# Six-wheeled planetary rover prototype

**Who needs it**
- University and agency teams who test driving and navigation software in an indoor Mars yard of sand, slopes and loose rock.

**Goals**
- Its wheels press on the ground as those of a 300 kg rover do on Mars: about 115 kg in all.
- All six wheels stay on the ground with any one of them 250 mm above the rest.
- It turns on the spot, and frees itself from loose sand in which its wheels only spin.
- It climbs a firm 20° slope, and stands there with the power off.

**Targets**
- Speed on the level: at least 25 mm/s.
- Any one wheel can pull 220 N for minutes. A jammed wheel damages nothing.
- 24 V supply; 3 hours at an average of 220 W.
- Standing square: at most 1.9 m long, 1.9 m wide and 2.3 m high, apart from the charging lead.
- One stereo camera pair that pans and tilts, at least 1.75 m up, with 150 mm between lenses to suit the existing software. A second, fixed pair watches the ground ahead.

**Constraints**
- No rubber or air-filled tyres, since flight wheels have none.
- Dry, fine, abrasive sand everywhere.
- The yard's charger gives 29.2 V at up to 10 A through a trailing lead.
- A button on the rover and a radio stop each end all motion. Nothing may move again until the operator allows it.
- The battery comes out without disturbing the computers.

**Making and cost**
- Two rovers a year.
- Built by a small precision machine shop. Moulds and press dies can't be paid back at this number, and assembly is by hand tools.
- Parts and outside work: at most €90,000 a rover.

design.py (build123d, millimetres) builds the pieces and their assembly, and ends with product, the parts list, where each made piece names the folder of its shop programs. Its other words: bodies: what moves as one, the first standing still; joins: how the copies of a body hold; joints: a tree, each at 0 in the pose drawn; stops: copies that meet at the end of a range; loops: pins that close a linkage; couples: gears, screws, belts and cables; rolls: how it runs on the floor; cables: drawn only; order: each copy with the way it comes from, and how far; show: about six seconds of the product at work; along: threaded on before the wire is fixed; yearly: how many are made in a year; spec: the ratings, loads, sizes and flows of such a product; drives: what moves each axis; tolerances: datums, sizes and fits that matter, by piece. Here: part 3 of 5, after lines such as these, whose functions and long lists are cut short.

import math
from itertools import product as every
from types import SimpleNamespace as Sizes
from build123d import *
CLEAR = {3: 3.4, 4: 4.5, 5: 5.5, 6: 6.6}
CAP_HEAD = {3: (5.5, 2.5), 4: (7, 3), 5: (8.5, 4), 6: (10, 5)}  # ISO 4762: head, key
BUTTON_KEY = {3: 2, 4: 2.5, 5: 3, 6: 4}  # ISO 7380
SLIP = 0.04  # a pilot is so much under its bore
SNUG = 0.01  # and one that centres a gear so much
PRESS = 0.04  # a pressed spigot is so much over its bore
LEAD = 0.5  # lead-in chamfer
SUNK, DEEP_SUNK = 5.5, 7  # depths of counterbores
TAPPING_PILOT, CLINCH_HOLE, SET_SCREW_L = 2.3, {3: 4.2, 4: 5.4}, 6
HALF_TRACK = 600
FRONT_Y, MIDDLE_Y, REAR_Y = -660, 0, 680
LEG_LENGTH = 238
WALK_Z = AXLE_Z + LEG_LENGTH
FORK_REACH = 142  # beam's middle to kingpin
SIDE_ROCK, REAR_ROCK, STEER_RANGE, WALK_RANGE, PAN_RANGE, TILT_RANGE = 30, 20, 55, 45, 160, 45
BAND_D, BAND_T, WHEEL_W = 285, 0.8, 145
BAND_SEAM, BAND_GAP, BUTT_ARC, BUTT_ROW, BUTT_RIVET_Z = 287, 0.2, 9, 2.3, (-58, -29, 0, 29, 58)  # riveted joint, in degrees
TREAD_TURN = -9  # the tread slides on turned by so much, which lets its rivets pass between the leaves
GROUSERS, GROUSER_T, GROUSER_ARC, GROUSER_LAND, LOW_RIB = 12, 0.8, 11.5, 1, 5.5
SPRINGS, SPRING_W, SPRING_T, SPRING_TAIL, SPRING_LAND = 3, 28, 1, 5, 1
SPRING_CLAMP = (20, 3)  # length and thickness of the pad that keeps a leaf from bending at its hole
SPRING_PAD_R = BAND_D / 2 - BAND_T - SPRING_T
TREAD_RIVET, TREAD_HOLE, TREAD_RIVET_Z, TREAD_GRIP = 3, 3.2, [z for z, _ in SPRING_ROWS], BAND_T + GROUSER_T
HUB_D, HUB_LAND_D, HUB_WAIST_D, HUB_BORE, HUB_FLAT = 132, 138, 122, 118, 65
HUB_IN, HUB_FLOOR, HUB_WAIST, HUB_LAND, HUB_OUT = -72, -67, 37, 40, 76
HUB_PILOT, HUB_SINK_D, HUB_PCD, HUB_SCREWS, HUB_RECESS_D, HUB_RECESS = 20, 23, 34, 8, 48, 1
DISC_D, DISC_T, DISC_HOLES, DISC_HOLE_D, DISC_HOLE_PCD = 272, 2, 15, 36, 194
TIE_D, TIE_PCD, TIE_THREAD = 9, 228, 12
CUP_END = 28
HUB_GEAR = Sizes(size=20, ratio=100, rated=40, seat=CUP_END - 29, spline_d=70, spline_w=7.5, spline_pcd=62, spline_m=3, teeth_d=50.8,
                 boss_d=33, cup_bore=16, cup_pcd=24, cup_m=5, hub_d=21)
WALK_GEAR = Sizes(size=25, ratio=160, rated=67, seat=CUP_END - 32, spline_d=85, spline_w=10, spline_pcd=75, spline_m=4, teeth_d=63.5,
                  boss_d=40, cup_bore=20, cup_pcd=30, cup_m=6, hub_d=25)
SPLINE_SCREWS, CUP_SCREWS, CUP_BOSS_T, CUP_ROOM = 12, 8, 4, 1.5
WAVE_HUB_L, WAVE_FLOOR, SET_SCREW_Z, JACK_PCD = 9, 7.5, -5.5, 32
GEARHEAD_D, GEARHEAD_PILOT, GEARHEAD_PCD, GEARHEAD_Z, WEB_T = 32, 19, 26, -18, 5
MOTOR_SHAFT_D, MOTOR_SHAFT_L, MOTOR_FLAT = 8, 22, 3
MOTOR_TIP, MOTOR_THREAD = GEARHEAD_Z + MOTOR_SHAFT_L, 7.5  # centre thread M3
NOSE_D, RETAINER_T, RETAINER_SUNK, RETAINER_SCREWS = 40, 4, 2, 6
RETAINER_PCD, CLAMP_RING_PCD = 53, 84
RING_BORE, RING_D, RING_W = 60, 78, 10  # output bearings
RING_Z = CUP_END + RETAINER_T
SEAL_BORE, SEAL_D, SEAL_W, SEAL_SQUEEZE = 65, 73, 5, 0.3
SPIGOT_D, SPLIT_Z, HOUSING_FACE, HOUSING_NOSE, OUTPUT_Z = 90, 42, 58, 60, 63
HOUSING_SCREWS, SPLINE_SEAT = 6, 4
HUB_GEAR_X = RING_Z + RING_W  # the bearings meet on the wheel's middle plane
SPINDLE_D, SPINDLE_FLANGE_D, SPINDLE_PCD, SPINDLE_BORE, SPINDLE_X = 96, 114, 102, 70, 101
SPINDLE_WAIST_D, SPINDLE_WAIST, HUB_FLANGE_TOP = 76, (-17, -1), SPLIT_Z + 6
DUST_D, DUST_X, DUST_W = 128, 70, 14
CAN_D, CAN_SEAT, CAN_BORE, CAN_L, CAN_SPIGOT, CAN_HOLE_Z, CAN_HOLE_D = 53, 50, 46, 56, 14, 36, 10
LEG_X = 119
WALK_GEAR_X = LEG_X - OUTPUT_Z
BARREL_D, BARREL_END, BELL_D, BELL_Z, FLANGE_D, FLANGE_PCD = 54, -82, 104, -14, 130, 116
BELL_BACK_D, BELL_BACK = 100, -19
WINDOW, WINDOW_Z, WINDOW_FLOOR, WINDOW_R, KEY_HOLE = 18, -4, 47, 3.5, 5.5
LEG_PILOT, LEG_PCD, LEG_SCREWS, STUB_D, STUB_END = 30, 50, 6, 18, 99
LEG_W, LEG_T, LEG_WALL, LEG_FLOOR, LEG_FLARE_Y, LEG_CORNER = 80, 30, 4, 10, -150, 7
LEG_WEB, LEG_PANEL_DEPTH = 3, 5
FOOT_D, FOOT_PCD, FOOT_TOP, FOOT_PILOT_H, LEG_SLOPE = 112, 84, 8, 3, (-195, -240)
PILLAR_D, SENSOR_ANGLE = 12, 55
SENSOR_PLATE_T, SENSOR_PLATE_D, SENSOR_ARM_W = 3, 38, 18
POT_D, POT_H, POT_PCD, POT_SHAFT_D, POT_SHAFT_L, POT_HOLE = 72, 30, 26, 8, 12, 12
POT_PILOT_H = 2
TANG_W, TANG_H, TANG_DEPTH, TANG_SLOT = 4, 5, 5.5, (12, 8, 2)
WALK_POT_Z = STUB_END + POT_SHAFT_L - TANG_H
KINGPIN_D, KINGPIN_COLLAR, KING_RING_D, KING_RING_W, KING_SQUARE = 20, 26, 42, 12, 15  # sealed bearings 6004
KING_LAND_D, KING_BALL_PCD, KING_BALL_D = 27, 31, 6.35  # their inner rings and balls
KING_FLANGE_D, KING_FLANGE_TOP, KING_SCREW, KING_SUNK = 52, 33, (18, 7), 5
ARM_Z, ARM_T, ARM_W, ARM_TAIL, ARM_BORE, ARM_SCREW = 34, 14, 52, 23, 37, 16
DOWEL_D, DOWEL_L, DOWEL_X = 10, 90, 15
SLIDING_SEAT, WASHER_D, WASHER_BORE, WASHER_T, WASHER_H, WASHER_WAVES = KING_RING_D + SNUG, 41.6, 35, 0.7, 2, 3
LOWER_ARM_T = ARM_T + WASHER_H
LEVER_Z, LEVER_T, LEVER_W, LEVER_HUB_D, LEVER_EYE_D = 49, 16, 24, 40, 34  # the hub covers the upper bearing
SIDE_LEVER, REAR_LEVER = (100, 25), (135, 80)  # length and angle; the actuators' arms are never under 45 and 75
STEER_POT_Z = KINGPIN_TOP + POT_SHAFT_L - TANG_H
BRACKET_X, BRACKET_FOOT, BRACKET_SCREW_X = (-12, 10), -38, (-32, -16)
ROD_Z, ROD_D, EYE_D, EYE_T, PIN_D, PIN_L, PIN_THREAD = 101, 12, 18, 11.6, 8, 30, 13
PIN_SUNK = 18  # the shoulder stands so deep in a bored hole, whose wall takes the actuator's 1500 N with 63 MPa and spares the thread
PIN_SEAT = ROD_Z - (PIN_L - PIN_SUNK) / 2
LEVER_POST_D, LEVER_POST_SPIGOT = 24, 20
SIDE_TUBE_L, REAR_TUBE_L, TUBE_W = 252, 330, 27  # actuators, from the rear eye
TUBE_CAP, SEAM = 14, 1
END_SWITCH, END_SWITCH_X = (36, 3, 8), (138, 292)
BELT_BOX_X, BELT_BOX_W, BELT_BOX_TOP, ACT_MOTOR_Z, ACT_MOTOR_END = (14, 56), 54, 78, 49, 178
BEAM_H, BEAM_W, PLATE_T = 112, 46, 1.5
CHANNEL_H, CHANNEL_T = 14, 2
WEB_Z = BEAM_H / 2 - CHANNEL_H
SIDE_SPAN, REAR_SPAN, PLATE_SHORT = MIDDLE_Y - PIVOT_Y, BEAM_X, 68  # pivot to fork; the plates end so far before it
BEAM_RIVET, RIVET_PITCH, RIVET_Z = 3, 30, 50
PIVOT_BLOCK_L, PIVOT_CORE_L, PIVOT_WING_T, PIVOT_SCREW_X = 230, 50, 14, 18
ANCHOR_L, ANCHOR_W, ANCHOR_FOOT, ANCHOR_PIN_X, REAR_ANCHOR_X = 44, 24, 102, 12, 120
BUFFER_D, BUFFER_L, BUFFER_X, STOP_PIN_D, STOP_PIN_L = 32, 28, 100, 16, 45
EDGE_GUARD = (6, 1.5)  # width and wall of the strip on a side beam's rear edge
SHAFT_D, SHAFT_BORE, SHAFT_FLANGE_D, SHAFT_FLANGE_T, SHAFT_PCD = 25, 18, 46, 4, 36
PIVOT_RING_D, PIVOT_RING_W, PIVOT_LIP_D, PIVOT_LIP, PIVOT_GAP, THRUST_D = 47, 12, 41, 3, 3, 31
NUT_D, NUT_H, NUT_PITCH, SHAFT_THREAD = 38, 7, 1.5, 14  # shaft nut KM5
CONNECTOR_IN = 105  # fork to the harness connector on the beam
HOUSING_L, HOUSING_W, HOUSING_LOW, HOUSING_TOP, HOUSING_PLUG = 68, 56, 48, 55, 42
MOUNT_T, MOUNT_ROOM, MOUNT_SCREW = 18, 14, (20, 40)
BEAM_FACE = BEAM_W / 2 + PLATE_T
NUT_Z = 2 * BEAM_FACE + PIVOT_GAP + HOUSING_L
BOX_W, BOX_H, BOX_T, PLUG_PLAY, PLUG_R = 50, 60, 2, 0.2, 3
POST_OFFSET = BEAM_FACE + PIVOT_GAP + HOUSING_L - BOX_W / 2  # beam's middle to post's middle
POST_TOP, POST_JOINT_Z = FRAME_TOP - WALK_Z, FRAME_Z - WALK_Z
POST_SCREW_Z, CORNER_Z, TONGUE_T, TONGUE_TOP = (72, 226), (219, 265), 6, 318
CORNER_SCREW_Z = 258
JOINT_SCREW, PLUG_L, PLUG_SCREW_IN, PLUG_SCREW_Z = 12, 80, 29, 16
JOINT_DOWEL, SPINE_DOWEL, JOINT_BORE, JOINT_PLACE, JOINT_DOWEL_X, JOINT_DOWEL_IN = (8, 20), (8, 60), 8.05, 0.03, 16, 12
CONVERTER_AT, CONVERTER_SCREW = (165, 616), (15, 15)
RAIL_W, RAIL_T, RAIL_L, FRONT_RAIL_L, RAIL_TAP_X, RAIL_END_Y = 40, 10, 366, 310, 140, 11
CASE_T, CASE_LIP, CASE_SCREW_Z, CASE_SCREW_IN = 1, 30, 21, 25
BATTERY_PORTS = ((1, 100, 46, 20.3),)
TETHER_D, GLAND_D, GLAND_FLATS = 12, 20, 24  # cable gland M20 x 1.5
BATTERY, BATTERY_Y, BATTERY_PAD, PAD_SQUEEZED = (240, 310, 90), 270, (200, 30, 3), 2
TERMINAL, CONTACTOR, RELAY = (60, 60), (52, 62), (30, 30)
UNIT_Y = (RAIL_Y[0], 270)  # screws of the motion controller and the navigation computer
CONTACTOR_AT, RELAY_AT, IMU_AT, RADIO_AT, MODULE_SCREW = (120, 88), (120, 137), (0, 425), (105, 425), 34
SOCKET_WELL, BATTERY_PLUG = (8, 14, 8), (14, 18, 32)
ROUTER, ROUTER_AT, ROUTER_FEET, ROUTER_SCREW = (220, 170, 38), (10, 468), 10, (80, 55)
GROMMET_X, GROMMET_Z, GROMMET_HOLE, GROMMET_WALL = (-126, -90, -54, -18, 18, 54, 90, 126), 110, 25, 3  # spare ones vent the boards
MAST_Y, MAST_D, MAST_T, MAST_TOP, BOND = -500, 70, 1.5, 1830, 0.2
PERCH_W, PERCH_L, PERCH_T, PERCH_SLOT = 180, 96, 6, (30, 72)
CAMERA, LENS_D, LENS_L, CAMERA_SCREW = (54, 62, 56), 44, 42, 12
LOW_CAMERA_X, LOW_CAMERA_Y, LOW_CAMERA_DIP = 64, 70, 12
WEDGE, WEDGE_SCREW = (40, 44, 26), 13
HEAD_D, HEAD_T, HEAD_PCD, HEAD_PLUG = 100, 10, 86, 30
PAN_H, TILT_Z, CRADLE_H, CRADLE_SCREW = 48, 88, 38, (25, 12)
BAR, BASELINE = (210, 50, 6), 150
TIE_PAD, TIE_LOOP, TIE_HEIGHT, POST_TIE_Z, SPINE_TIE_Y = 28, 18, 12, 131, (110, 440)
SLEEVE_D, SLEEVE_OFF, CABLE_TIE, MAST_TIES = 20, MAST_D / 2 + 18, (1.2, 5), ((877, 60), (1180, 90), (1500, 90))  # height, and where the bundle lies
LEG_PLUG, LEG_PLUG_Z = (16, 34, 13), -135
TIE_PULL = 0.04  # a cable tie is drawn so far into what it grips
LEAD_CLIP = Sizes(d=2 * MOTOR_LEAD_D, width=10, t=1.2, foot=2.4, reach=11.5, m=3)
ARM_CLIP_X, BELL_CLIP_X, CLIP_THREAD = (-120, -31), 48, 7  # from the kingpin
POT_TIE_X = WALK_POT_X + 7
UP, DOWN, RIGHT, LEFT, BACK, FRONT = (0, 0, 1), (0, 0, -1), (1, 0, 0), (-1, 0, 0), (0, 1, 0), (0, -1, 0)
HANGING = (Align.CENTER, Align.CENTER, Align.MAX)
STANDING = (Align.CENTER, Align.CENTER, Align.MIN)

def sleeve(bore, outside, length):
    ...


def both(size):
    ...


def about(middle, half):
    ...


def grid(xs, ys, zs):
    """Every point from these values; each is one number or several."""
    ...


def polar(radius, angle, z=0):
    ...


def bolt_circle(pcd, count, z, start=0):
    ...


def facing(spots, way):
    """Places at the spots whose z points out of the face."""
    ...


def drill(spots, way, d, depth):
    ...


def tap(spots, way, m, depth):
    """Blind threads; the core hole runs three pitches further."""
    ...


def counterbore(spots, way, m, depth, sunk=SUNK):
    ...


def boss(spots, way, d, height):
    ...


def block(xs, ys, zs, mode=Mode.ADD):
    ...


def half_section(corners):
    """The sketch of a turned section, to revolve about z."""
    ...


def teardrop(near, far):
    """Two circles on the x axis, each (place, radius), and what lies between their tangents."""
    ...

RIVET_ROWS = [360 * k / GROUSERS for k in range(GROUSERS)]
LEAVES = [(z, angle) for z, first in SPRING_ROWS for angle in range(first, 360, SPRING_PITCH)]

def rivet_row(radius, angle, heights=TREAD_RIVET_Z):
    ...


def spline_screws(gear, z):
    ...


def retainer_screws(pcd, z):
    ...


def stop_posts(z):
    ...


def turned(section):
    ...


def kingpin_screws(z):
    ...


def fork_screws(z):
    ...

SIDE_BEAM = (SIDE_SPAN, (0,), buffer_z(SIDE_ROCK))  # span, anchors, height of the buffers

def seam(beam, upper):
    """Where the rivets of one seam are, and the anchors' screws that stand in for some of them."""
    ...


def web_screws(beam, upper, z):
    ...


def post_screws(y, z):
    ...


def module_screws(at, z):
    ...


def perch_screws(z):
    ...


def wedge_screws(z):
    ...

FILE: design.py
def make_camera_perch():
    """Lies on the collar behind the mast, slotted for the mast's cables."""
    with BuildPart() as perch:
        with BuildSketch():
            with Locations((0, -2)):
                RectangleRounded(PERCH_W, PERCH_L, 5, align=(Align.CENTER, Align.MIN))
            Circle(MAST_D / 2 + 2, mode=Mode.SUBTRACT)
            RectangleRounded(PERCH_SLOT[0], 2 * PERCH_SLOT[1], 6, mode=Mode.SUBTRACT)
        extrude(amount=PERCH_T)
        drill(perch_screws(0) + wedge_screws(0), DOWN, CLEAR[4], PERCH_T)
    return perch.part


WEDGE_SOLE = Plane((0, 0, -WEDGE[2]), x_dir=RIGHT, z_dir=Vector(UP).rotate(Axis.X, -LOW_CAMERA_DIP))


def make_camera_wedge():
    """z = 0 is the camera's seat; the sole is slanted."""
    with BuildPart() as wedge:
        Box(WEDGE[0], WEDGE[1], 2 * WEDGE[2], align=HANGING)
        split(bisect_by=WEDGE_SOLE, keep=Keep.TOP)
        counterbore(grid(0, both(CAMERA_SCREW), -2 * WEDGE[2]), DOWN, 4, 2 * WEDGE[2], 2 * WEDGE[2] - PERCH_T)
        tap(grid(both(WEDGE_SCREW), 0, -WEDGE[2]), -WEDGE_SOLE.z_dir, 4, 12)
    return wedge.part


BAR_CAMERA_SCREWS = grid(both(BASELINE / 2), both(CAMERA_SCREW), 0)


def make_camera_bar():
    with BuildPart() as bar:
        with BuildSketch():
            RectangleRounded(BAR[0], BAR[1], 5)
        extrude(amount=BAR[2])
        drill(BAR_CAMERA_SCREWS + grid(both(CRADLE_SCREW[0]), both(CRADLE_SCREW[1]), 0), DOWN, CLEAR[4], BAR[2])
    return bar.part


# ---- Bought fasteners and bearings
def key_socket(z, key):
    with BuildSketch(Plane.XY.offset(z)) as sketch:
        RegularPolygon(key / 2, 6, major_radius=False)
    return sketch.sketch


def make_cap_screw(m, length):
    head, key = CAP_HEAD[m]
    with BuildPart() as screw:
        Cylinder(m / 2, length, align=HANGING)
        Cylinder(head / 2, m, align=STANDING)
        extrude(key_socket(m, key), -0.55 * m, mode=Mode.SUBTRACT)
    return screw.part


def make_button_screw(m, length):
    with BuildPart() as screw:
        revolve(half_section([(0, -length), (m, -length), (m, 0), (1.9 * m, 0), (1.9 * m, 0.15 * m), (0.9 * m, 0.55 * m), (0, 0.55 * m)]), Axis.Z)
        extrude(key_socket(0.55 * m, BUTTON_KEY[m]), -0.35 * m, mode=Mode.SUBTRACT)
    return screw.part


def make_set_screw(m):
    with BuildPart() as screw:
        Cylinder(m / 2, SET_SCREW_L, align=HANGING)
        extrude(key_socket(0, m / 2), -2, mode=Mode.SUBTRACT)
    return screw.part


def make_tapping_screw(d, head, high, length=9.5):
    return turned([(0, -length), (0.2 * d, -length), (d, 0.8 * d - length), (d, 0), (head, 0), (head, 0.6 * high), (0.65 * head, high), (0, high)])


def make_shoulder_screw():
    shoulder = PIN_D - 0.03  # f9
    with BuildPart() as screw:
        revolve(half_section([(0, -11), (6, -11), (6, 0), (shoulder, 0, 0.3), (shoulder, PIN_L), (13, PIN_L), (13, PIN_L + 5.5), (0, PIN_L + 5.5)]), Axis.Z)
        extrude(key_socket(PIN_L + 5.5, 4), -3.3, mode=Mode.SUBTRACT)
    return screw.part


def make_lock_nut(m, flats):
    with BuildPart() as nut:
        extrude(key_socket(0, flats), 0.8 * m)
        Cylinder(0.45 * flats, m + 1, align=STANDING)
        Hole(m / 2)
    return nut.part


def make_rivet(d, grip):
    head, high = 1.75 * d, 0.6 * d
    return turned([(0, -grip - high), (0.9 * d, -grip - high), (head, -grip), (d, -grip), (d, 0), (head, 0), (0.9 * d, high), (0, high)])


def make_ring(bore, outside, width):
    return turned(sleeve(bore, outside, width))


def make_kingpin_outer_ring():
    """With its seals and its row of balls"""
    with BuildPart() as ring:
        add(make_ring(KING_LAND_D + 0.2, KING_RING_D, KING_RING_W))
        with Locations((0, 0, KING_RING_W / 2)):
            Torus(KING_BALL_PCD / 2, KING_BALL_D / 2)
    return ring.part


def make_kingpin_inner_ring():
    with BuildPart() as ring:
        add(make_ring(KINGPIN_D, KING_LAND_D, KING_RING_W))
        with Locations((0, 0, KING_RING_W / 2)):
            Torus(KING_BALL_PCD / 2, (KING_BALL_D + SLIP) / 2, mode=Mode.SUBTRACT)
    return ring.part


def make_dowel(d, length):
    return turned([(0, 0), (d, 0, 1), (d, length, 1), (0, length)])


def make_wave_washer():
    """Drawn at its fitted height."""
    wave = (WASHER_H - WASHER_T) / 2
    rims = [Edge.make_spline([polar(d / 2, a, wave + polar(wave, WASHER_WAVES * a)[0]) for a in range(0, 360, 10)], periodic=True) for d in (WASHER_BORE, WASHER_D)]
    with BuildPart() as washer:
        extrude(Face.make_surface_from_curves(*rims), WASHER_T, dir=UP)
    return washer.part


def make_clinch_nut(m, outside, high):
    return turned([(m, -0.9), (CLINCH_HOLE[m], -0.9), (CLINCH_HOLE[m], 0), (outside, 0), (outside, high), (m, high)])


def make_lip_seal():
    case, lip = SEAL_D + SEAL_SQUEEZE, SEAL_BORE - SEAL_SQUEEZE
    return turned([(case, 0), (case, SEAL_W), (SEAL_BORE + 2, SEAL_W), (lip, 2), (lip, 1), (SEAL_BORE + 1, 1), (SEAL_BORE + 3.5, SEAL_W - 1),
                   (SEAL_D - 2, SEAL_W - 1), (SEAL_D - 2, 0)])


def make_shaft_nut():
    with BuildPart() as nut:
        revolve(half_section([(SHAFT_D, 0), (32, 0), (NUT_D, 2), (NUT_D, NUT_H), (SHAFT_D, NUT_H)]), Axis.Z)
        with PolarLocations(NUT_D / 2, 4):
            Box(4, 5, NUT_H, align=STANDING, mode=Mode.SUBTRACT)
    return nut.part


def make_window_plug():
    with BuildPart() as plug:
        with BuildSketch():
            RectangleRounded(WINDOW + 0.6, WINDOW + 0.6, WINDOW_R)
        extrude(amount=BELL_D / 2 - WINDOW_FLOOR - 1)
    return plug.part


def make_key_hole_plug():
    return turned([(0, -8), (KEY_HOLE + 0.6, -8, 1), (KEY_HOLE + 0.6, 0), (9, 0), (9, 1.5, 0.5), (0, 1.5)])


def make_grommet(hole, t):
    bore, lip = about(hole, 2 * GROMMET_WALL)
    return turned([(bore, -t - 2), (hole - 1, -t - 2), (hole + 1.6, -t), (hole, -t), (hole, 0), (lip, 0), (lip, 2), (bore, 2)])


def make_cable_bush():
    return turned([(4, -5), (CAN_HOLE_D + 0.4, -5, 1), (CAN_HOLE_D + 0.4, 0), (CAN_HOLE_D + 3, 0), (CAN_HOLE_D + 3, 1.5), (7, 5), (4, 5)])


def make_gland():
    with BuildPart() as gland:
        revolve(half_section([(0, -9), (GLAND_D, -9), (GLAND_D, 14), (23, 14), (23, 24, 3), (0, 24)]), Axis.Z)
        for z, height in ((0, 4), (7, 9)):
            extrude(key_socket(z, GLAND_FLATS), height)
        Hole(TETHER_D / 2)
    return gland.part


def make_gland_nut():
    with BuildPart() as nut:
        extrude(key_socket(0, GLAND_FLATS), -6)
        Hole(GLAND_D / 2)
    return nut.part


def make_battery_pad():
    with BuildPart() as pad:
        Box(*BATTERY_PAD, align=STANDING)
    return pad.part


# ---- Bought drive parts, from the circular spline's seat
JACK_TAPS = bolt_circle(JACK_PCD, 2, WAVE_FLOOR, 90)


def make_circular_spline(gear, hole):
    with BuildPart() as ring:
        Cylinder(gear.spline_d / 2, gear.spline_w, align=STANDING)
        Hole(gear.teeth_d / 2 + 0.05)
        drill(spline_screws(gear, 0), DOWN, hole, gear.spline_w)
    return ring.part


def make_flexspline(gear):
    outside, inside, end = gear.teeth_d - 0.3, gear.teeth_d - 2.2, CUP_END - gear.seat
    with BuildPart() as cup:
        revolve(half_section([(inside, 0), (outside, 0), (outside, end - 1, 2), (gear.boss_d, end - 1), (gear.boss_d, end), (gear.cup_bore, end),
                              (gear.cup_bore, end - CUP_BOSS_T), (gear.boss_d, end - CUP_BOSS_T), (gear.boss_d, end - 1.8), (inside, end - 1.8, 1.5)]), Axis.Z)
        drill(bolt_circle(gear.cup_pcd, CUP_SCREWS, end), UP, CLEAR[gear.cup_m], CUP_BOSS_T)
    return cup.part


def make_wave_generator(gear):
    """Ordered with a blind bore, which stops on the motor shaft's end, and two threads to draw it off."""
    bore, race, top = MOTOR_SHAFT_D + SNUG, gear.teeth_d - 2.5, gear.spline_w
    with BuildPart() as plug:
        revolve(half_section([(bore, -WAVE_HUB_L), (gear.hub_d, -WAVE_HUB_L), (gear.hub_d, 0.3), (race, 0.3), (race, top), (race - 3, top), (race - 3, 5),
                              (race - 9, 5), (race - 9, WAVE_FLOOR), (CLEAR[3], WAVE_FLOOR), (CLEAR[3], MOTOR_TIP), (bore, MOTOR_TIP)]), Axis.Z)
        drill([(-gear.hub_d / 2, 0, SET_SCREW_Z)], LEFT, 3, gear.hub_d / 2)
        drill(JACK_TAPS, UP, 3, WAVE_FLOOR)
    return plug.part


GEARHEAD_TAPS = bolt_circle(GEARHEAD_PCD, 4, GEARHEAD_Z, 45)
DRIVE_MOTOR = (37, 29, 45, 29, 30)  # gearhead's length; diameter and length of the motor, and of its encoder with the brake
WALK_MOTOR = (62, 40, 56, 38, 27)


def make_gearhead(motor):
    with BuildPart() as head:
        boss([(0, 0, GEARHEAD_Z)], DOWN, GEARHEAD_D, motor[0])
        boss([(0, 0, GEARHEAD_Z)], UP, GEARHEAD_PILOT - SNUG, 2)
        drill([(0, 0, GEARHEAD_Z + 2)], UP, MOTOR_SHAFT_D + 0.1, 14)
        drill(GEARHEAD_TAPS, UP, 3, 6.5)
    return head.part


def make_motor(motor):
    top = GEARHEAD_Z - motor[0]
    return turned([(0, top), (motor[1], top, 1), (motor[1], top - motor[2], 1), (0, top - motor[2])])


def make_motor_encoder(motor):
    top = GEARHEAD_Z - motor[0] - motor[2]
    return turned([(0, top), (motor[3] - 4, top), (motor[3] - 4, top - 3), (motor[3], top - 3), (motor[3], top - motor[4], 3), (0, top - motor[4])])


def make_motor_shaft():
    with BuildPart() as shaft:
        boss([(0, 0, GEARHEAD_Z - 12)], UP, MOTOR_SHAFT_D, MOTOR_SHAFT_L + 12)
        block((-MOTOR_SHAFT_D, -MOTOR_FLAT), both(MOTOR_SHAFT_D), (-WAVE_HUB_L - 2, MOTOR_TIP), Mode.SUBTRACT)
        drill([(0, 0, MOTOR_TIP)], UP, 3, MOTOR_THREAD)
    return shaft.part


POT_TAPS = bolt_circle(POT_PCD, 2, 0)


def make_potentiometer():
    """Stands on z = 0 with its shaft down; its lid has a raised panel and four screw heads."""
    with BuildPart() as pot:
        revolve(half_section([(0, 0), (POT_D, 0, 1), (POT_D, POT_H - 1, 1.5), (0, POT_H - 1)]), Axis.Z)
        with BuildSketch(Plane.XY.offset(POT_H - 1)):
            RectangleRounded(38, 28, 8)
            with PolarLocations(28, 4, 45):
                Circle(2.5)
        extrude(amount=1)
        boss([(0, 0, 0)], DOWN, POT_HOLE - SLIP, POT_PILOT_H)
        chamfer(pot.edges().group_by(Axis.Z)[0], LEAD)
        drill([(0, 0, -POT_PILOT_H)], DOWN, POT_SHAFT_D + 0.1, POT_SHAFT_L + POT_PILOT_H)
        drill(POT_TAPS, DOWN, 3, 7)
    return pot.part

def make_potentiometer_shaft():
    with BuildPart() as shaft:
        Cylinder(POT_SHAFT_D / 2, 2 * POT_SHAFT_L)
        for side in both(1):
            block(both(POT_SHAFT_D), (side * TANG_W / 2, side * POT_SHAFT_D), (-POT_SHAFT_L, TANG_DEPTH - POT_SHAFT_L), Mode.SUBTRACT)
    return shaft.part


# ---- Bought steering actuators: x along the rod, from the rear eye
def actuator_pins(rear):
    """Anchor pin and lever pin of a corner whose lever points to -y, from its kingpin."""
    anchor = Vector(REAR_ANCHOR_X - ANCHOR_PIN_X - HALF_TRACK, 0) if rear else Vector(-FORK_REACH, SIDE_SPAN - ANCHOR_PIN_X)
    length, angle = REAR_LEVER if rear else SIDE_LEVER
    return anchor, Vector(polar(length, 180 + angle))


def make_actuator_body(tube_length):
    with BuildPart() as body:
        block(BELT_BOX_X, both(BELT_BOX_W / 2), (ACT_MOTOR_Z - 31, BELT_BOX_TOP))
        chamfer(body.edges().filter_by(Axis.X), 4)
        block(BELT_BOX_X, both(TUBE_W / 2 + 3), (-TUBE_W / 2 - 1, ACT_MOTOR_Z))
        with BuildSketch(Plane.YZ.offset(BELT_BOX_X[1])):
            RectangleRounded(TUBE_W, TUBE_W, 3)
        extrude(amount=tube_length - BELT_BOX_X[1])
        for x in (BELT_BOX_X[1] + SEAM, tube_length - TUBE_CAP):  # seams of the tube's end caps
            with BuildSketch(Plane.YZ.offset(x)):
                Rectangle(TUBE_W + 2, TUBE_W + 2)
                RectangleRounded(TUBE_W - SEAM, TUBE_W - SEAM, 3, mode=Mode.SUBTRACT)
            extrude(amount=SEAM, mode=Mode.SUBTRACT)
        for side in both(1):  # screws of the rear eye
            boss(grid(BELT_BOX_X[0] + 5, side * (TUBE_W / 2 + 3), (0, 10)), (0, side, 0), 4, 1)
        Cylinder(EYE_D / 2, EYE_T)
        block((0, BELT_BOX_X[0]), both(EYE_D / 2), both(EYE_T / 2))
        block((0, 45), both(TUBE_W), (-TUBE_W, -EYE_T / 2), Mode.SUBTRACT)
        drill([(0, 0, EYE_T)], UP, PIN_D + 0.05, 2 * EYE_T)
        drill([(tube_length, 0, 0)], RIGHT, ROD_D + 0.1, tube_length - 46)
        drill([(tube_length, 0, 0)], RIGHT, 8.2, tube_length - BELT_BOX_X[0])
        if tube_length == REAR_TUBE_L:
            with Locations(*grid(END_SWITCH_X, both((TUBE_W - END_SWITCH[1]) / 2), 0)):
                Box(*END_SWITCH, mode=Mode.SUBTRACT)
    return body.part


def make_end_switch():
    with BuildPart() as switch:
        Box(*END_SWITCH)
    return switch.part


def make_actuator_rod(rear):
    anchor, pin = actuator_pins(rear)
    eye, length = (pin - anchor).length, 325 if rear else 226
    with BuildPart() as rod:
        boss([(eye - EYE_D / 2 + 2, 0, 0)], LEFT, ROD_D - 1, 4)
        boss([(eye - EYE_D / 2 - 1, 0, 0)], LEFT, ROD_D, length - EYE_D / 2 - 1)
        boss([(eye - length, 0, 0)], LEFT, 8, 30)
        boss([(eye, 0, -EYE_T / 2)], UP, EYE_D, EYE_T)
        drill([(eye, 0, EYE_T)], UP, PIN_D + 0.05, 2 * EYE_T)
    return rod.part


def make_actuator_motor_flange():
    with BuildPart() as flange:
        with BuildSketch(Plane.YZ.offset(BELT_BOX_X[1])):
            with Locations((0, ACT_MOTOR_Z)):
                RectangleRounded(46, 46, 4)
        extrude(amount=7)
        boss(grid(BELT_BOX_X[1] + 7, both(17), about(ACT_MOTOR_Z, 17)), RIGHT, 5.5, 2)
    return flange.part


def make_actuator_motor():
    start = BELT_BOX_X[1] + 7
    with BuildPart() as motor:
        boss([(start, 0, ACT_MOTOR_Z)], RIGHT, 34, 42)
        boss([(start, 0, ACT_MOTOR_Z)], RIGHT, 32, ACT_MOTOR_END - start)
        boss([(ACT_MOTOR_END - 12, 0, ACT_MOTOR_Z)], RIGHT, 34, 4)  # band round the brush cap
    return motor.part


def make_actuator_encoder():
    with BuildPart() as encoder:
        boss([(ACT_MOTOR_END, 0, ACT_MOTOR_Z)], RIGHT, 38, 30)
        fillet(encoder.edges().filter_by(GeomType.CIRCLE), 3)
        block((ACT_MOTOR_END + 8, ACT_MOTOR_END + 26), both(9), (ACT_MOTOR_Z - 23, ACT_MOTOR_Z))
    return encoder.part


# ---- Bought cameras and electrics
CAMERA_TAPS = grid(0, both(CAMERA_SCREW), 0)
CRADLE_TAPS = grid(both(CRADLE_SCREW[0]), both(CRADLE_SCREW[1]), CRADLE_H)
ROUTER_TAPS = grid(both(ROUTER_SCREW[0]), both(ROUTER_SCREW[1]), 0)
CONVERTER_TAPS = grid(both(CONVERTER_SCREW[0]), both(CONVERTER_SCREW[1]), 0)


def make_camera():
    nose = Vector(0, -CAMERA[1] / 2, CAMERA[2] / 2)
    with BuildPart() as camera:
        Box(*CAMERA, align=STANDING)
        chamfer(camera.edges().filter_by(Axis.Y), 2)
        boss([nose], FRONT, LENS_D - 10, LENS_L)
        boss([nose - (0, y, 0) for y in (8, 19)], FRONT, LENS_D - 4, 7)  # iris and focus rings
        boss([nose - (0, LENS_L - 12, 0)], FRONT, LENS_D, 12)
        drill([nose - (0, LENS_L, 0)], FRONT, LENS_D - 8, 5)
        drill(CAMERA_TAPS, DOWN, 4, 8)
    return camera.part


def make_pan_base():
    with BuildPart() as base:
        revolve(half_section([(0, 0), (HEAD_D, 0), (HEAD_D, 6), (72, 6), (72, PAN_H, 3), (20.1, PAN_H), (20.1, 20), (0, 20)]), Axis.Z)
        drill(bolt_circle(HEAD_PCD, 4, 0, 45), DOWN, CLEAR[5], 6)
    return base.part


def make_pan_body():
    with BuildPart() as body:
        boss([(0, 0, 20)], UP, 20, PAN_H)
        block(both(33), both(22), (PAN_H + 1, TILT_Z))
        boss([(-33, 0, TILT_Z)], RIGHT, 44, 66)
        drill([(33, 0, TILT_Z)], RIGHT, 12.1, 66)
    return body.part


def make_tilt_cradle():
    with BuildPart() as cradle:
        block(both(39), both(18), (0, CRADLE_H))
        boss([(-39, 0, 0)], RIGHT, 36, 78)
        block(both(33.2), both(20), (-20, CRADLE_H - 10), Mode.SUBTRACT)
        boss([(-39, 0, 0)], RIGHT, 12, 78)
        drill(CRADLE_TAPS, UP, 4, 8)
    return cradle.part


def make_router():
    width, length, height = ROUTER
    back, level = length / 2 + 8, ROUTER_FEET + 24
    with BuildPart() as router:
        block(both(width / 2), both(length / 2), (ROUTER_FEET, ROUTER_FEET + height))
        fillet(router.edges(), 6)
        boss(ROUTER_TAPS, UP, 18, ROUTER_FEET)
        drill(ROUTER_TAPS, DOWN, 3, 8)
        for x, way, reach in ((95, RIGHT, 112), (70, UP, 94), (38, (0.6, 0.3, 0.8), 70)):  # aerials
            boss([(x, length / 2, level)], BACK, 14, 16)
            boss([(x, back, level)], way, 8, reach)
    return router.part


def make_battery():
    with BuildPart() as battery:
        Box(*BATTERY, align=STANDING)
        fillet(battery.edges(), 5)
        boss(grid(both(TERMINAL[0]), BATTERY[1] / 2, TERMINAL[1]), BACK, 12, 8)
        boss([(BATTERY_PORTS[0][1], BATTERY[1] / 2, BATTERY_PORTS[0][2] - CASE_T)], BACK, 18, 8)  # charging input
    return battery.part


def make_flanged_unit(height, fins):
    """A cased computer with a mounting flange at each side; y as on the rover."""
    ys = (UNIT_Y[0] - 25, UNIT_Y[1] + 12)
    with BuildPart() as unit:
        block(both(RAIL_TAP_X + 9), ys, (0, 2))
        block(both(RAIL_TAP_X - 12), ys, (0, height))
        for k in range(fins):
            block(about((k - (fins - 1) / 2) * 16, 5), ys, (height - 12, height), Mode.SUBTRACT)
        drill(grid(both(RAIL_TAP_X), UNIT_Y, 0), DOWN, CLEAR[4], 2)
    return unit.part


def make_module(length, height):
    """A small case with two ears."""
    with BuildPart() as module:
        Box(2 * MODULE_SCREW - 16, length, height, align=STANDING)
        fillet(module.edges().filter_by(Axis.Z), 6)
        with BuildSketch():
            SlotCenterToCenter(2 * MODULE_SCREW, 14)
        extrude(amount=3)
        drill(module_screws((0, 0), 0), DOWN, CLEAR[4], 3)
    return module.part


def make_converter():
    with BuildPart() as converter:
        Box(56, 70, 38, align=STANDING)
        for k in range(-2, 3):
            block(about(10 * k, 3), both(35), (30, 38), Mode.SUBTRACT)
        drill(CONVERTER_TAPS, DOWN, 3, 8)
    return converter.part


def make_snap_in(cut, panel, rim, depth, well):
    """The body of a part that snaps into a cut-out: a bezel on z = 0, a well in its face and two barbs behind the panel."""
    x, y = cut[0] / 2, cut[1] / 2
    with BuildPart() as body:
        block(both(x + 2), both(y + 2), (0, rim))
        block(both(x - 0.1), both(y - 0.1), (-depth, 0))
        with BuildSketch(Plane.YZ):
            Polygon((-y - 0.6, -panel), (1 - y, -panel - 6), (y - 1, -panel - 6), (y + 0.6, -panel), align=None)
        extrude(amount=x / 2, both=True)
        block(both(well[0] / 2), both(well[1] / 2), (rim - well[2], rim), Mode.SUBTRACT)
    return body.part


def make_rocker():
    with BuildPart() as rocker:
        with BuildSketch(Plane.YZ):
            Polygon((-12.5, -2), (12.5, -2), (12.5, 3), (0, 4), (-12.5, 7), align=None)
        extrude(amount=9, both=True)
    return rocker.part


def make_stop_body():
    return turned([(0, -47), (21, -47), (21, -13), (22, -13), (22, 0), (29.5, 0), (29.5, 11, 1), (0, 11)])


def make_stop_button():
    return turned([(0, 11), (22, 11), (22, 20), (40, 22), (40, 39, 5), (0, 39)])


def make_start_button():
    return turned([(0, -40), (21, -40), (21, -13), (22, -13), (22, 0), (29.5, 0), (29.5, 11, 1), (24, 11), (24, 9), (0, 9)])


def make_stop_aerial():
    """A bulkhead socket with an elbowed whip along y."""
    with BuildPart() as aerial:
        revolve(half_section([(0, -9), (6, -9), (6, 0), (11, 0), (11, 22, 1), (0, 22)]), Axis.Z)
        boss([(0, 0, 15)], FRONT, 8, 85)
    return aerial.part


def make_battery_plug():
    with BuildPart() as plug:
        Box(*BATTERY_PLUG, align=STANDING)
        fillet(plug.edges().filter_by(Axis.Z), 3)
        Box(SOCKET_WELL[0] + PRESS, SOCKET_WELL[1] + PRESS, SOCKET_WELL[2] - 1, align=HANGING)
    return plug.part


def loop_height(clip):
    return clip.d / 2 + clip.t + 0.1


def make_p_clip(clip):
    """Its screw is at the origin, and the cable runs along y."""
    middle = (-clip.reach, clip.width / 2, loop_height(clip))
    with BuildPart() as band:
        block((-clip.reach, clip.width / 2), both(clip.width / 2), (0, clip.foot))
        boss([middle], FRONT, clip.d + 2 * clip.t, clip.width)
        drill([middle], BACK, clip.d, clip.width)
        drill([(0, 0, 0)], DOWN, CLEAR[clip.m], clip.foot)
    return band.part


def make_cable_tie(d, cable_d, off):
    """Pulled tight round a cylinder and a cable, which lies toward x."""
    t, width = CABLE_TIE
    with BuildPart() as tie:
        extrude(teardrop((0, d / 2 + t), (off, cable_d / 2 + t)), width / 2, both=True)
        block((off, off + cable_d / 2 + 6), both(4), both(4))
        extrude(teardrop((0, d / 2 - TIE_PULL), (off, cable_d / 2)), width, both=True, mode=Mode.SUBTRACT)
    return tie.part


def make_edge_guard():
    """Lies over the end of a beam's plate, whose outer corner is the z axis."""
    width, t = EDGE_GUARD
    with BuildPart() as guard:
        block((t - width, t), (-t, PLATE_T), both(BEAM_H / 2))
        fillet(guard.edges().filter_by(Axis.Z).group_by(Axis.Y)[0], 1)
        block((-width, 0), (0, PLATE_T), both(BEAM_H / 2), Mode.SUBTRACT)
    return guard.part


def make_harness_connector():
    with BuildPart() as connector:
        Box(34, 34, 3, align=STANDING)
        Box(28, 30, 16, align=STANDING)
        chamfer(connector.edges().group_by(Axis.Z)[-1], 2)
    return connector.part


def make_leg_plug():
    with BuildPart() as plug:
        Box(*LEG_PLUG, align=STANDING)
        chamfer(plug.edges().filter_by(Axis.Y).group_by(Axis.Z)[-1], 2)
        block(both(3), both(8), (0, LEG_PLUG[2] + 2))  # latch
    return plug.part


def make_tie_mount():
    """An adhesive pad with its tie drawn closed; the cables run along y."""
    with BuildPart() as mount:
        Box(TIE_PAD, TIE_PAD, 2, align=STANDING)
        fillet(mount.edges().filter_by(Axis.Z), 2)
        Box(12, 12, 4, align=STANDING)
        boss([(0, -2, TIE_HEIGHT)], BACK, TIE_LOOP + 2.4, 4)
        drill([(0, TIE_PAD / 2, TIE_HEIGHT)], BACK, TIE_LOOP, TIE_PAD)
    return mount.part


# ---- Putting it together: each copy gets its place, its body and its step in the order
PLACES, BODIES, ORDER = {}, {"frame": []}, []
JOINS, JOINTS, STOPS, LOOPS, COUPLES, DRIVES, WHEELS = [], [], [], [], [], [], []
HERE, FLIP = Location(), Rot(180, 0, 0)


def latest(piece):
    return f"{piece}-{len(PLACES[piece])}"


class Bench:
    """A frame of coordinates in which pieces are put onto one body, as steps of one group."""

    def __init__(self, frame, body, steps, name=None):
        self.frame, self.body, self.steps, self.name = frame, body, steps, name

    def at(self, place=HERE, body=None):
        return Bench(self.frame * place, body or self.body, self.steps, self.name)

    def aside(self, name, place=HERE, body=None):
        return Bench(self.frame * place, body or self.body, [], name)

    def point(self, spot=(0, 0, 0)):
        return [round(v, 3) for v in (self.frame * Pos(spot)).position]

    def way(self, way=UP):
        return [round(v, 5) for v in (self.frame * Pos(Vector(way).normalized())).position - self.frame.position]

    def copy(self, piece, place=HERE, body=None):
        PLACES.setdefault(piece, []).append(self.frame * place)
        name = latest(piece)
        BODIES.setdefault(body or self.body, []).append(name)
        return name

    def step(self, names, way=UP, travel=60, **words):
        self.steps.append({"put": names, **({"from": self.way(way), "travel": travel} if self.steps else {}), **words})
        return names

    def put(self, piece, place=HERE, way=UP, travel=60, join=None):
        name, = self.step([self.copy(piece, place)], way, travel)
        if join:
            JOINS.append([name, *join])
        return name

    def fasten(self, piece, spots, way=UP, travel=35):
        return self.step([self.copy(piece, place) for place in facing(spots, way)], way, travel)

    def fit(self, group, way=UP, travel=60, **words):
        ORDER.append({"group": group.name, "steps": group.steps})
        self.step(["@" + group.name], way, travel, **words)

    def bearing(self, kind, z, housing, turns_with, way, travel=60):
        """Presses a bearing into its seat, and gives the inner ring."""
        outer, inner = self.step([self.copy(f"{kind} outer ring", Pos(Z=z)), self.copy(f"{kind} inner ring", Pos(Z=z), turns_with)], way, travel)
        JOINS.append([outer, housing, "press"])  # rings have light transition fits, and shoulders hold them
        return inner

    def joint(self, name, moves, span=None, spot=(0, 0, 0), axis=UP, kind="hinge", **words):
        JOINTS.append({"name": name, "type": kind, "on": self.body, "moves": moves, "at": self.point(spot), "axis": self.way(axis),
                       **({"range": list(span)} if span else {}), **words})


def axial(x, z=0):
    """In a corner: z outward along the walking axis or the axle, y up."""
    return Location(Plane((x, 0, z), x_dir=BACK, z_dir=RIGHT))


def fit_sensor(mount, plate, turns_with, shaft, clocked=0):
    _, tang = mount.step([mount.copy("Angle potentiometer"), mount.copy("Potentiometer shaft", Rot(Z=-clocked), turns_with)], UP, 25)
    mount.fasten("Button screw M3x8", bolt_circle(POT_PCD, 2, -plate), DOWN, 12)
    floor = mount.at(Location((0, 0, TANG_H - POT_SHAFT_L - TANG_DEPTH), (0, 0, -clocked)), turns_with)
    JOINS.append([floor.put("Sensor coupling", way=DOWN, travel=12, join=(tang, "press")), shaft, "press"])


def fit_clip(face):
    face.put("Lead clip", travel=20)
    face.fasten("Button screw M3x8", [(0, 0, LEAD_CLIP.foot)], travel=20)


def build_cartridge(unit, pcd, kind, output, joint, gear, housing, shaft, roll=0):
    """Gearmotor, strain wave set, bearings and seal on a spindle or knuckle; gives the motor's two parts."""
    rotor, inner = f"{joint} rotor", unit.at(Location((0, 0, gear.seat), (0, 0, roll)))
    motor = [inner.copy(f"{kind} gearhead"), inner.copy(f"{kind} motor shaft", body=rotor)]
    inner.step([*motor, inner.copy(f"{kind} motor"), inner.copy(f"{kind} motor encoder")], DOWN, 100)
    inner.fasten("Cap screw M3x10", bolt_circle(GEARHEAD_PCD, 4, GEARHEAD_Z + WEB_T, 45), travel=70)
    inner.put(f"{kind} circular spline")
    if gear is HUB_GEAR:
        inner.fasten("Cap screw M3x16", spline_screws(gear, gear.spline_w), travel=60)
    else:
        inner.fasten("Cap screw M4x25", spline_screws(gear, BELL_BACK - gear.seat), DOWN)
    fast = inner.at(body=rotor)
    wave = fast.put(f"{kind} wave generator")
    fast.fasten("Cap screw M3x10", [(0, 0, WAVE_FLOOR)], travel=60)
    fast.fasten("Set screw M3x6", [(-MOTOR_FLAT - SET_SCREW_L, 0, SET_SCREW_Z)], LEFT, 70)
    outer = unit.aside(f"{joint} output")
    mount = outer.put(housing)
    outer.put("Lip seal", Pos(Z=HOUSING_FACE - SEAL_W), DOWN, join=(mount, "press"))
    rings = [outer.bearing("Output bearing", z, mount, output, DOWN) for z in (RING_Z + RING_W, RING_Z)]
    outer.put("Bearing clamp ring", Pos(Z=CUP_END), DOWN)
    outer.fasten("Cap screw M3x10", retainer_screws(CLAMP_RING_PCD, CUP_END), DOWN)
    turning = outer.at(body=output)
    axle = turning.put(shaft)
    JOINS.extend([ring, axle, "press"] for ring in rings)
    turning.put("Bearing retainer", Pos(Z=CUP_END), DOWN)
    turning.fasten("Button screw M3x8", retainer_screws(RETAINER_PCD, CUP_END + RETAINER_SUNK), DOWN)
    cup = turning.put(f"{kind} flexspline", Pos(Z=gear.seat), DOWN)
    turning.fasten(f"Cap screw M{gear.cup_m}x16", bolt_circle(gear.cup_pcd, CUP_SCREWS, CUP_END - CUP_BOSS_T), DOWN, 50)
    unit.fit(outer)
    head_z, screw = (HUB_FLANGE_TOP, "Cap screw M5x16") if gear is HUB_GEAR else (HOUSING_FACE - SUNK, "Cap screw M5x20")
    unit.fasten(screw, bolt_circle(pcd, HOUSING_SCREWS, head_z, 30))
    unit.joint(joint, output, None if gear is HUB_GEAR else both(WALK_RANGE), (0, 0, RING_Z + RING_W))
    unit.joint(rotor, rotor)
    COUPLES.append({"follows": rotor, "drive": joint, "ratio": -gear.ratio, "between": [wave, cup], "unit": True})
    return motor


def build_wheel(wheel):
    """The tread is riveted on the bench, with both sides open, and then screwed to the leaves from outside. Gives the copies that meet the ground."""
    wheel.put("Hub")
    ties = bolt_circle(TIE_PCD, SPRINGS, 0)
    for side in (wheel, wheel.at(FLIP)):
        side.put("Stop disc", Pos(Z=HUB_LAND))
        if side is wheel:
            wheel.step([wheel.copy("Tie post", Pos(p)) for p in ties], DOWN, 130)
        side.fasten("Cap screw M4x12", bolt_circle(TIE_PCD, SPRINGS, HUB_LAND + DISC_T), travel=50)
    for k, (z, angle) in enumerate(LEAVES, 1):
        leaf = wheel.at(Location((0, 0, z), (0, 0, angle - 90)))
        bow = leaf.aside(f"{wheel.name} leaf {k}")
        spring = bow.put("Wheel spring")
        pads = bow.step([bow.copy("Spring pad", Rot(Z=end) * Pos(X=SPRING_PAD_R)) for end in about(90, 360 / GROUSERS)], UP, 35)
        JOINS.extend([pad, spring, "glue"] for pad in pads)
        leaf.fit(bow, BACK if abs(z) < HUB_LAND else (0, 0, z), 80)
        leaf.put("Spring clamp", Location((0, HUB_FLAT + SPRING_T, 0), (-90, 0, 0)), BACK, 80)
        leaf.fasten("Button screw M5x10", [(0, HUB_FLAT + SPRING_T + SPRING_CLAMP[1], 0)], BACK, 80)
    hoop = wheel.aside(f"{wheel.name} band")
    tread = [hoop.put("Tread band")]
    hoop.put("Butt strap", way=polar(-1, BAND_SEAM))
    for angle in about(BAND_SEAM, BUTT_ROW):
        hoop.fasten("Tread rivet", rivet_row(BAND_D / 2, angle, BUTT_RIVET_Z), polar(1, angle), 15)
    sprung = {angle: [z for z, middle in LEAVES for end in about(middle, 360 / GROUSERS) if end % 360 == angle] for angle in RIVET_ROWS}
    for angle, ends in sprung.items():
        row = hoop.at(Rot(Z=angle))
        tread.append(row.put("Grouser plate", way=RIGHT, travel=20))
        row.fasten("Tread rivet", rivet_row(BAND_D / 2 + GROUSER_T, 0, [z for z in TREAD_RIVET_Z if z not in ends]), RIGHT, 15)
    wheel.fit(hoop, UP, 160, turn={"at": wheel.point(), "axis": wheel.way(), "angle": TREAD_TURN})
    for angle, ends in sprung.items():
        wheel.fasten("Button screw M3x8", rivet_row(BAND_D / 2 + GROUSER_T, angle, ends), polar(1, angle), 15)
    return tread


def build_corner(name, side, y, toward, bogie, end_block):
    """side: 1 left, -1 right. toward: the side of the fork, in its own y, that the lever turns away from."""
    rear, knuckle, leg, wheel = y == REAR_Y, f"{name} knuckle", f"{name} leg", f"{name} wheel"
    fork = Bench(Location((side * HALF_TRACK, y, WALK_Z), (0, 0, 90 - 90 * side)), bogie, ORDER)
    fork.joint(f"{name} steer", knuckle, both(STEER_RANGE))

    # Fork, with the walking drive between its arms
    for x in about(-FORK_REACH, DOWEL_X):
        fork.put("Dowel 10x90", Pos(x, 0, -DOWEL_L / 2), travel=100, join=(end_block, "glue"))
    arm = fork.aside(f"{name} lower arm", FLIP * Pos(Z=ARM_Z))
    arm.put("Lower fork arm")
    arm.put("Kingpin wave washer", Pos(Z=KING_RING_W), DOWN)
    for x in ARM_CLIP_X:
        fit_clip(arm.at(Location((x, LEAD_CLIP.reach, LOWER_ARM_T), (0, 0, 90))))
    fork.fit(arm, DOWN, 30)
    unit = fork.aside(f"{name} walking drive", body=knuckle)
    gears, roll = unit.at(axial(WALK_GEAR_X)), 90 - 90 * side
    barrel = gears.put("Knuckle", Rot(Z=roll))
    motor = build_cartridge(gears, FLANGE_PCD, "Walking", leg, f"{name} walk", WALK_GEAR, "Walking bearing housing", "Walking shaft", roll)
    # 1.3 N m through 160 to 1 at 70 %; the reducer bears 108 N m on average and 176 as a repeated peak
    DRIVES.append({"joint": f"{name} walk", "by": motor, "rated": WALK_GEAR.rated, "peak": 145, "speed": 3.7, "brake": True})
    gears.at(Rot(Z=roll)).put("Window plug", facing([(-WINDOW_FLOOR, 0, WINDOW_Z)], LEFT)[0], LEFT, join=(barrel, "press"))
    JOINS.extend([post, latest("Walking bearing housing"), "press"] for post in gears.fasten("Stop post", stop_posts(SPLIT_Z)))
    for piece, end in (("Upper kingpin", unit), ("Lower kingpin", unit.at(FLIP))):
        end.put(piece, join=(barrel, "press"))
        end.fasten("Cap screw M5x12", kingpin_screws(KING_FLANGE_TOP - KING_SUNK), travel=60)
    upper_pin, lower_pin = latest("Upper kingpin"), latest("Lower kingpin")
    end = unit.at(FLIP * Pos(Z=ARM_Z))
    _, lower_ring = end.step([end.copy("Kingpin bearing outer ring", body=bogie), end.copy("Kingpin bearing inner ring")])
    for end, turn in ((unit, 180), (unit.at(FLIP), -90 * toward)):
        fit_clip(end.at(Location((BELL_CLIP_X, 0, BELL_D / 2), (0, 0, turn))))
    fork.fit(unit, UP, 120)
    arm = fork.aside(f"{name} upper arm", Pos(Z=ARM_Z))
    upper_ring = arm.bearing("Kingpin bearing", 0, arm.put("Upper fork arm"), knuckle, DOWN)
    fork.fit(arm, UP, 40)
    JOINS.extend([[lower_ring, lower_pin, "press"], [upper_ring, upper_pin, "press"]])
    fork.fasten("Cap screw M6x90", fork_screws(ARM_Z + ARM_T - DEEP_SUNK), travel=100)

    # Steering lever, sensor and actuator
    length, angle = REAR_LEVER if rear else SIDE_LEVER
    anchor, pin = (Vector(p.X, toward * p.Y, ROD_Z) for p in actuator_pins(rear))
    crank = fork.aside(f"{name} lever", body=knuckle)
    on_lever = Pos(Z=LEVER_Z + LEVER_T / 2) * Rot(90 - 90 * toward, 0, 180 + angle)
    lever = crank.put(f"{'Rear' if rear else 'Side'} steering lever", on_lever)
    crank.put("Lever post", Pos(pin.X, pin.Y, LEVER_Z + LEVER_T), join=(lever, "press"))
    crank.at(on_lever).fasten("Set screw M4x6", [(length + LEVER_POST_SPIGOT / 2 + SET_SCREW_L, 0, 0)], RIGHT)
    fork.fit(crank, UP, 30)
    fork.at(on_lever, knuckle).fasten("Set screw M4x6", [polar(KING_SQUARE / 2 + SET_SCREW_L, 270 - angle)], polar(1, 270 - angle))
    JOINS.append([lever, upper_pin, "press"])
    mount = fork.aside(f"{name} steering sensor", Pos(Z=STEER_POT_Z))
    mount.put("Left sensor bracket" if toward > 0 else "Right sensor bracket")
    fit_sensor(mount, SENSOR_PLATE_T, knuckle, upper_pin)
    fork.fit(mount, UP, 50)
    fork.fasten("Button screw M3x8", grid(BRACKET_SCREW_X, toward * (ARM_W / 2 + SENSOR_PLATE_T), ARM_Z + ARM_T / 2), (0, toward, 0), 15)
    size, cylinder, rod = "Rear" if rear else "Side", f"{name} actuator", f"{name} rod"
    ram = fork.at(Location(Plane(anchor, x_dir=pin - anchor)))
    parts = [ram.copy(f"{size} actuator {part}", body=rod if part == "rod" else cylinder) for part in ("body", "rod", "flange", "motor", "encoder")]
    if rear:
        parts += [ram.copy("Rear actuator switch", Pos(x, -side * (TUBE_W - END_SWITCH[1]) / 2), cylinder) for x in END_SWITCH_X]
    ram.step(parts, UP, 40)
    ram.step([fork.copy("Shoulder screw", Pos(p.X, p.Y, PIN_SEAT - PIN_SUNK), body) for p, body in ((anchor, bogie), (pin, knuckle))], UP, 100)
    strokes = sorted((pin.rotate(Axis.Z, a) - anchor).length - (pin - anchor).length for a in both(STEER_RANGE))
    ram.joint(f"{name} swing", cylinder)
    ram.at(body=cylinder).joint(f"{name} stroke", rod, (math.floor(strokes[0]), math.ceil(strokes[1])), (SIDE_TUBE_L, 0, 0), RIGHT, "slide")
    LOOPS.append({"between": [rod, knuckle], "at": fork.point(pin), "axis": UP})
    # At its shortest arm a side actuator gives 67 N m and a rear one 75. The "brake" is the self-locking screw
    DRIVES.append({"joint": f"{name} steer", "by": parts[:2], "rated": 30, "peak": 60, "speed": 8, "brake": True})

    # Leg with its hub drive
    limb = fork.aside(f"{name} leg", body=leg)
    plate = limb.put("Leg", axial(LEG_X))
    axle = limb.at(axial(0, -LEG_LENGTH))
    gears = axle.aside(f"{name} hub drive", Location((0, 0, HUB_GEAR_X), (0, 180, 0)))
    spindle = gears.put("Spindle")
    motor = build_cartridge(gears, SPINDLE_PCD, "Drive", wheel, f"{name} drive", HUB_GEAR, "Hub bearing housing", "Wheel shaft")
    DRIVES.append({"joint": f"{name} drive", "by": motor, "rated": HUB_GEAR.rated, "peak": 55, "speed": 11.4, "brake": True})
    gears.put("Key hole plug", facing([(-SPINDLE_WAIST_D / 2, 0, HUB_GEAR.seat + SET_SCREW_Z)], LEFT)[0], LEFT, join=(spindle, "press"))
    gears.put("Dust ring", Pos(Z=HUB_GEAR_X - DUST_X) * FLIP, DOWN, 130, (spindle, "glue"))
    axle.fit(gears, DOWN, 100)
    foot = axle.at(Pos(Z=LEG_X + FOOT_TOP))
    foot.fasten("Cap screw M5x30", bolt_circle(FOOT_PCD, LEG_SCREWS, -SUNK), travel=60)
    can = foot.put("Motor can", travel=80, join=(plate, "press"))
    foot.put("Cable bush", Location((0, CAN_D / 2, CAN_HOLE_Z), (-90, 0, 0)), BACK, 15, (can, "press"))
    foot.put("Can cap", Pos(Z=CAN_L), join=(can, "snap"))
    limb.put("Leg plug", axial(LEG_X + LEG_T - LEG_PANEL_DEPTH, LEG_PLUG_Z), RIGHT, join=(plate, "glue"))
    fork.fit(limb, RIGHT, 50)
    face = fork.at(axial(WALK_GEAR_X), knuckle)
    face.at(body=leg).fasten("Cap screw M5x20", bolt_circle(LEG_PCD, LEG_SCREWS, OUTPUT_Z + LEG_FLOOR), travel=50)
    clocked = 90 - side * (90 - SENSOR_ANGLE)
    face.put("Sensor pillar", Pos(polar(FLANGE_PCD / 2, clocked, HOUSING_FACE)))
    mount = face.aside(f"{name} walking sensor", Location((0, 0, WALK_POT_Z), (0, 0, clocked)))
    mount.put("Sensor arm", Pos(Z=-SENSOR_PLATE_T))
    fit_sensor(mount, SENSOR_PLATE_T, leg, latest("Walking shaft"), clocked)
    face.fit(mount, UP, 30)
    face.fasten("Cap screw M5x60", [polar(FLANGE_PCD / 2, clocked, WALK_POT_Z)], travel=100)
    fork.at(axial(POT_TIE_X), knuckle).put("Lead tie", Rot(Z=-90), travel=20, join=(latest("Angle potentiometer"), "clamp"))

    # Wheel
    hub = fork.at(axial(0, -LEG_LENGTH), wheel)
    rim = hub.aside(f"{name} wheel")
    WHEELS.append([f"{name} drive", *build_wheel(rim)])
    hub.fit(rim, DOWN, 160)
    hub.fasten("Cap screw M5x16", bolt_circle(HUB_PCD, HUB_SCREWS, HUB_IN + HUB_RECESS), DOWN)
    return fork, ram


def build_bogie(name, place, beam, rock, plug):
    """Hangs a post on the frame and a beam on the post; gives the beam's bench and its end blocks at -x and +x."""
    span, anchors, stop_z = beam
    size = "Side" if beam is SIDE_BEAM else "Rear"
    site = Bench(place, "frame", ORDER)
    on_post, on_shaft = Location((0, POST_OFFSET, 0), (0, 0, -90)), Location((0, -BEAM_FACE, 0), (-90, 0, 0))
    site.joint(name, name, both(rock), (0, POST_OFFSET, 0), BACK, holds_by="load")

    group = site.aside(f"{name} post")
    post, bore = group.at(on_post), group.at(on_shaft)
    tube = post.put("Post")
    corner = post.put("Corner block", travel=130, join=(tube, "glue"))
    housing = post.put("Pivot housing", way=DOWN, join=(tube, "glue"))
    for side in both(1):
        post.fasten("Button screw M5x12", post_screws(side * BOX_W / 2, POST_SCREW_Z), (0, side, 0))
    post.fasten("Button screw M5x12", grid(BOX_W / 2, both(JOINT_SCREW), CORNER_SCREW_Z), RIGHT)
    post.put("Tie mount", Location(Plane((-BOX_W / 2, 0, POST_TIE_Z), x_dir=FRONT, z_dir=LEFT)), LEFT, join=(tube, "glue"))
    first = NUT_Z - HOUSING_L + PIVOT_LIP
    rings = [bore.bearing("Pivot bearing", first, housing, name, UP, 80)]
    bore.put("Pivot spacer", Pos(Z=first + PIVOT_RING_W))
    bore.at(body=name).put("Pivot sleeve", Pos(Z=first + PIVOT_RING_W))
    rings.append(bore.bearing("Pivot bearing", NUT_Z - PIVOT_RING_W, housing, name, UP))
    site.fit(group, FRONT)
    pins = site.at(on_post).fasten("Dowel 8x20", grid(-BOX_W / 2 - JOINT_DOWEL_IN, both(JOINT_DOWEL_X), POST_JOINT_Z), RIGHT, 70)
    JOINS.extend([pin, piece, "glue"] for pin, piece in every(pins, (corner, plug)))
    site.at(on_post).fasten("Button screw M6x25", grid(BOX_T + TONGUE_T - BOX_W / 2, both(JOINT_SCREW), about(POST_JOINT_Z, JOINT_SCREW)), RIGHT, 70)

    box = site.aside(f"{name} beam", body=name)
    box.put(f"{size} lower channel", FLIP * Pos(Z=WEB_Z))
    middle = box.put("Pivot block", HERE if beam is SIDE_BEAM else Rot(Y=180))
    ends = box.step([box.copy("End block", Rot(Z=turn) * Pos(X=span)) for turn in (180, 0)])
    box.fasten("Button screw M5x12", web_screws(beam, False, -WEB_Z - CHANNEL_T), DOWN)
    box.put(f"{size} upper channel", Pos(Z=WEB_Z))
    box.fasten("Button screw M5x12", web_screws(beam, True, WEB_Z + CHANNEL_T))
    box.step([box.copy("Actuator anchor", Pos(X=x)) for x in anchors])
    for side, kind, y in ((-1, "outer", -BEAM_W / 2), (1, "inner", BEAM_FACE)):
        way = (0, side, 0)
        plate = box.put(f"{size} {kind} plate", Location((0, y, 0), (90, 0, 0)), way)
        JOINS.extend([plate, end, "glue"] for end in ends)
        box.fasten("Beam rivet", [p for up in both(1) for p in grid(seam(beam, up > 0)[0], side * BEAM_FACE, up * RIVET_Z)], way, 15)
        box.fasten("Button screw M4x12", grid(seam(beam, True)[1], side * BEAM_FACE, RIVET_Z), way)
    if beam is SIDE_BEAM:
        edge = Rot(Y=0 if site.way(RIGHT)[1] > 0 else 180) * Pos(span - PLATE_SHORT, -BEAM_FACE)
        box.put("Edge guard", edge, FRONT, join=(latest("Side outer plate"), "glue"))
    for x in both(span - CONNECTOR_IN):
        box.put("Harness connector", Location((x, BEAM_FACE, 0), (-90, 0, 0)), BACK, join=(plate, "glue"))
    pins = box.fasten("Stop pin", grid(both(BUFFER_X), BEAM_W / 2 - PIVOT_WING_T, stop_z), BACK)
    buffers = box.fasten("Bogie buffer", grid(both(BUFFER_X), BEAM_FACE, stop_z), BACK)
    JOINS.extend([pin, middle, "glue"] for pin in pins)  # dowels go in with retaining compound
    JOINS.extend([pin, buffer, "press"] for pin, buffer in zip(pins, buffers))
    STOPS.extend({"joint": name, "at": at, "between": [buffer, housing]} for at, buffer in zip((rock, -rock), buffers))
    axis = box.at(on_shaft)
    shaft = axis.put("Pivot shaft", way=DOWN, travel=150)
    axis.fasten("Button screw M4x16", bolt_circle(SHAFT_PCD, 4, -SHAFT_FLANGE_T), DOWN)
    axis.put("Thrust ring", Pos(Z=2 * BEAM_FACE), travel=100)
    site.fit(box, FRONT, 100)
    JOINS.extend([ring, shaft, "press"] for ring in rings)

    axis = site.at(on_shaft * Pos(Z=NUT_Z))
    axis.at(body=name).put("Shaft nut", travel=25)
    cover = axis.aside(f"{name} sensor")
    cover.put("Pivot cover")
    fit_sensor(cover.at(Pos(Z=MOUNT_T)), MOUNT_T - MOUNT_ROOM, name, shaft)
    axis.fit(cover, UP, 30)
    axis.fasten("Cap screw M5x30", grid(both(MOUNT_SCREW[0]), both(MOUNT_SCREW[1]), MOUNT_T), travel=70)
    return site.at(body=name), ends
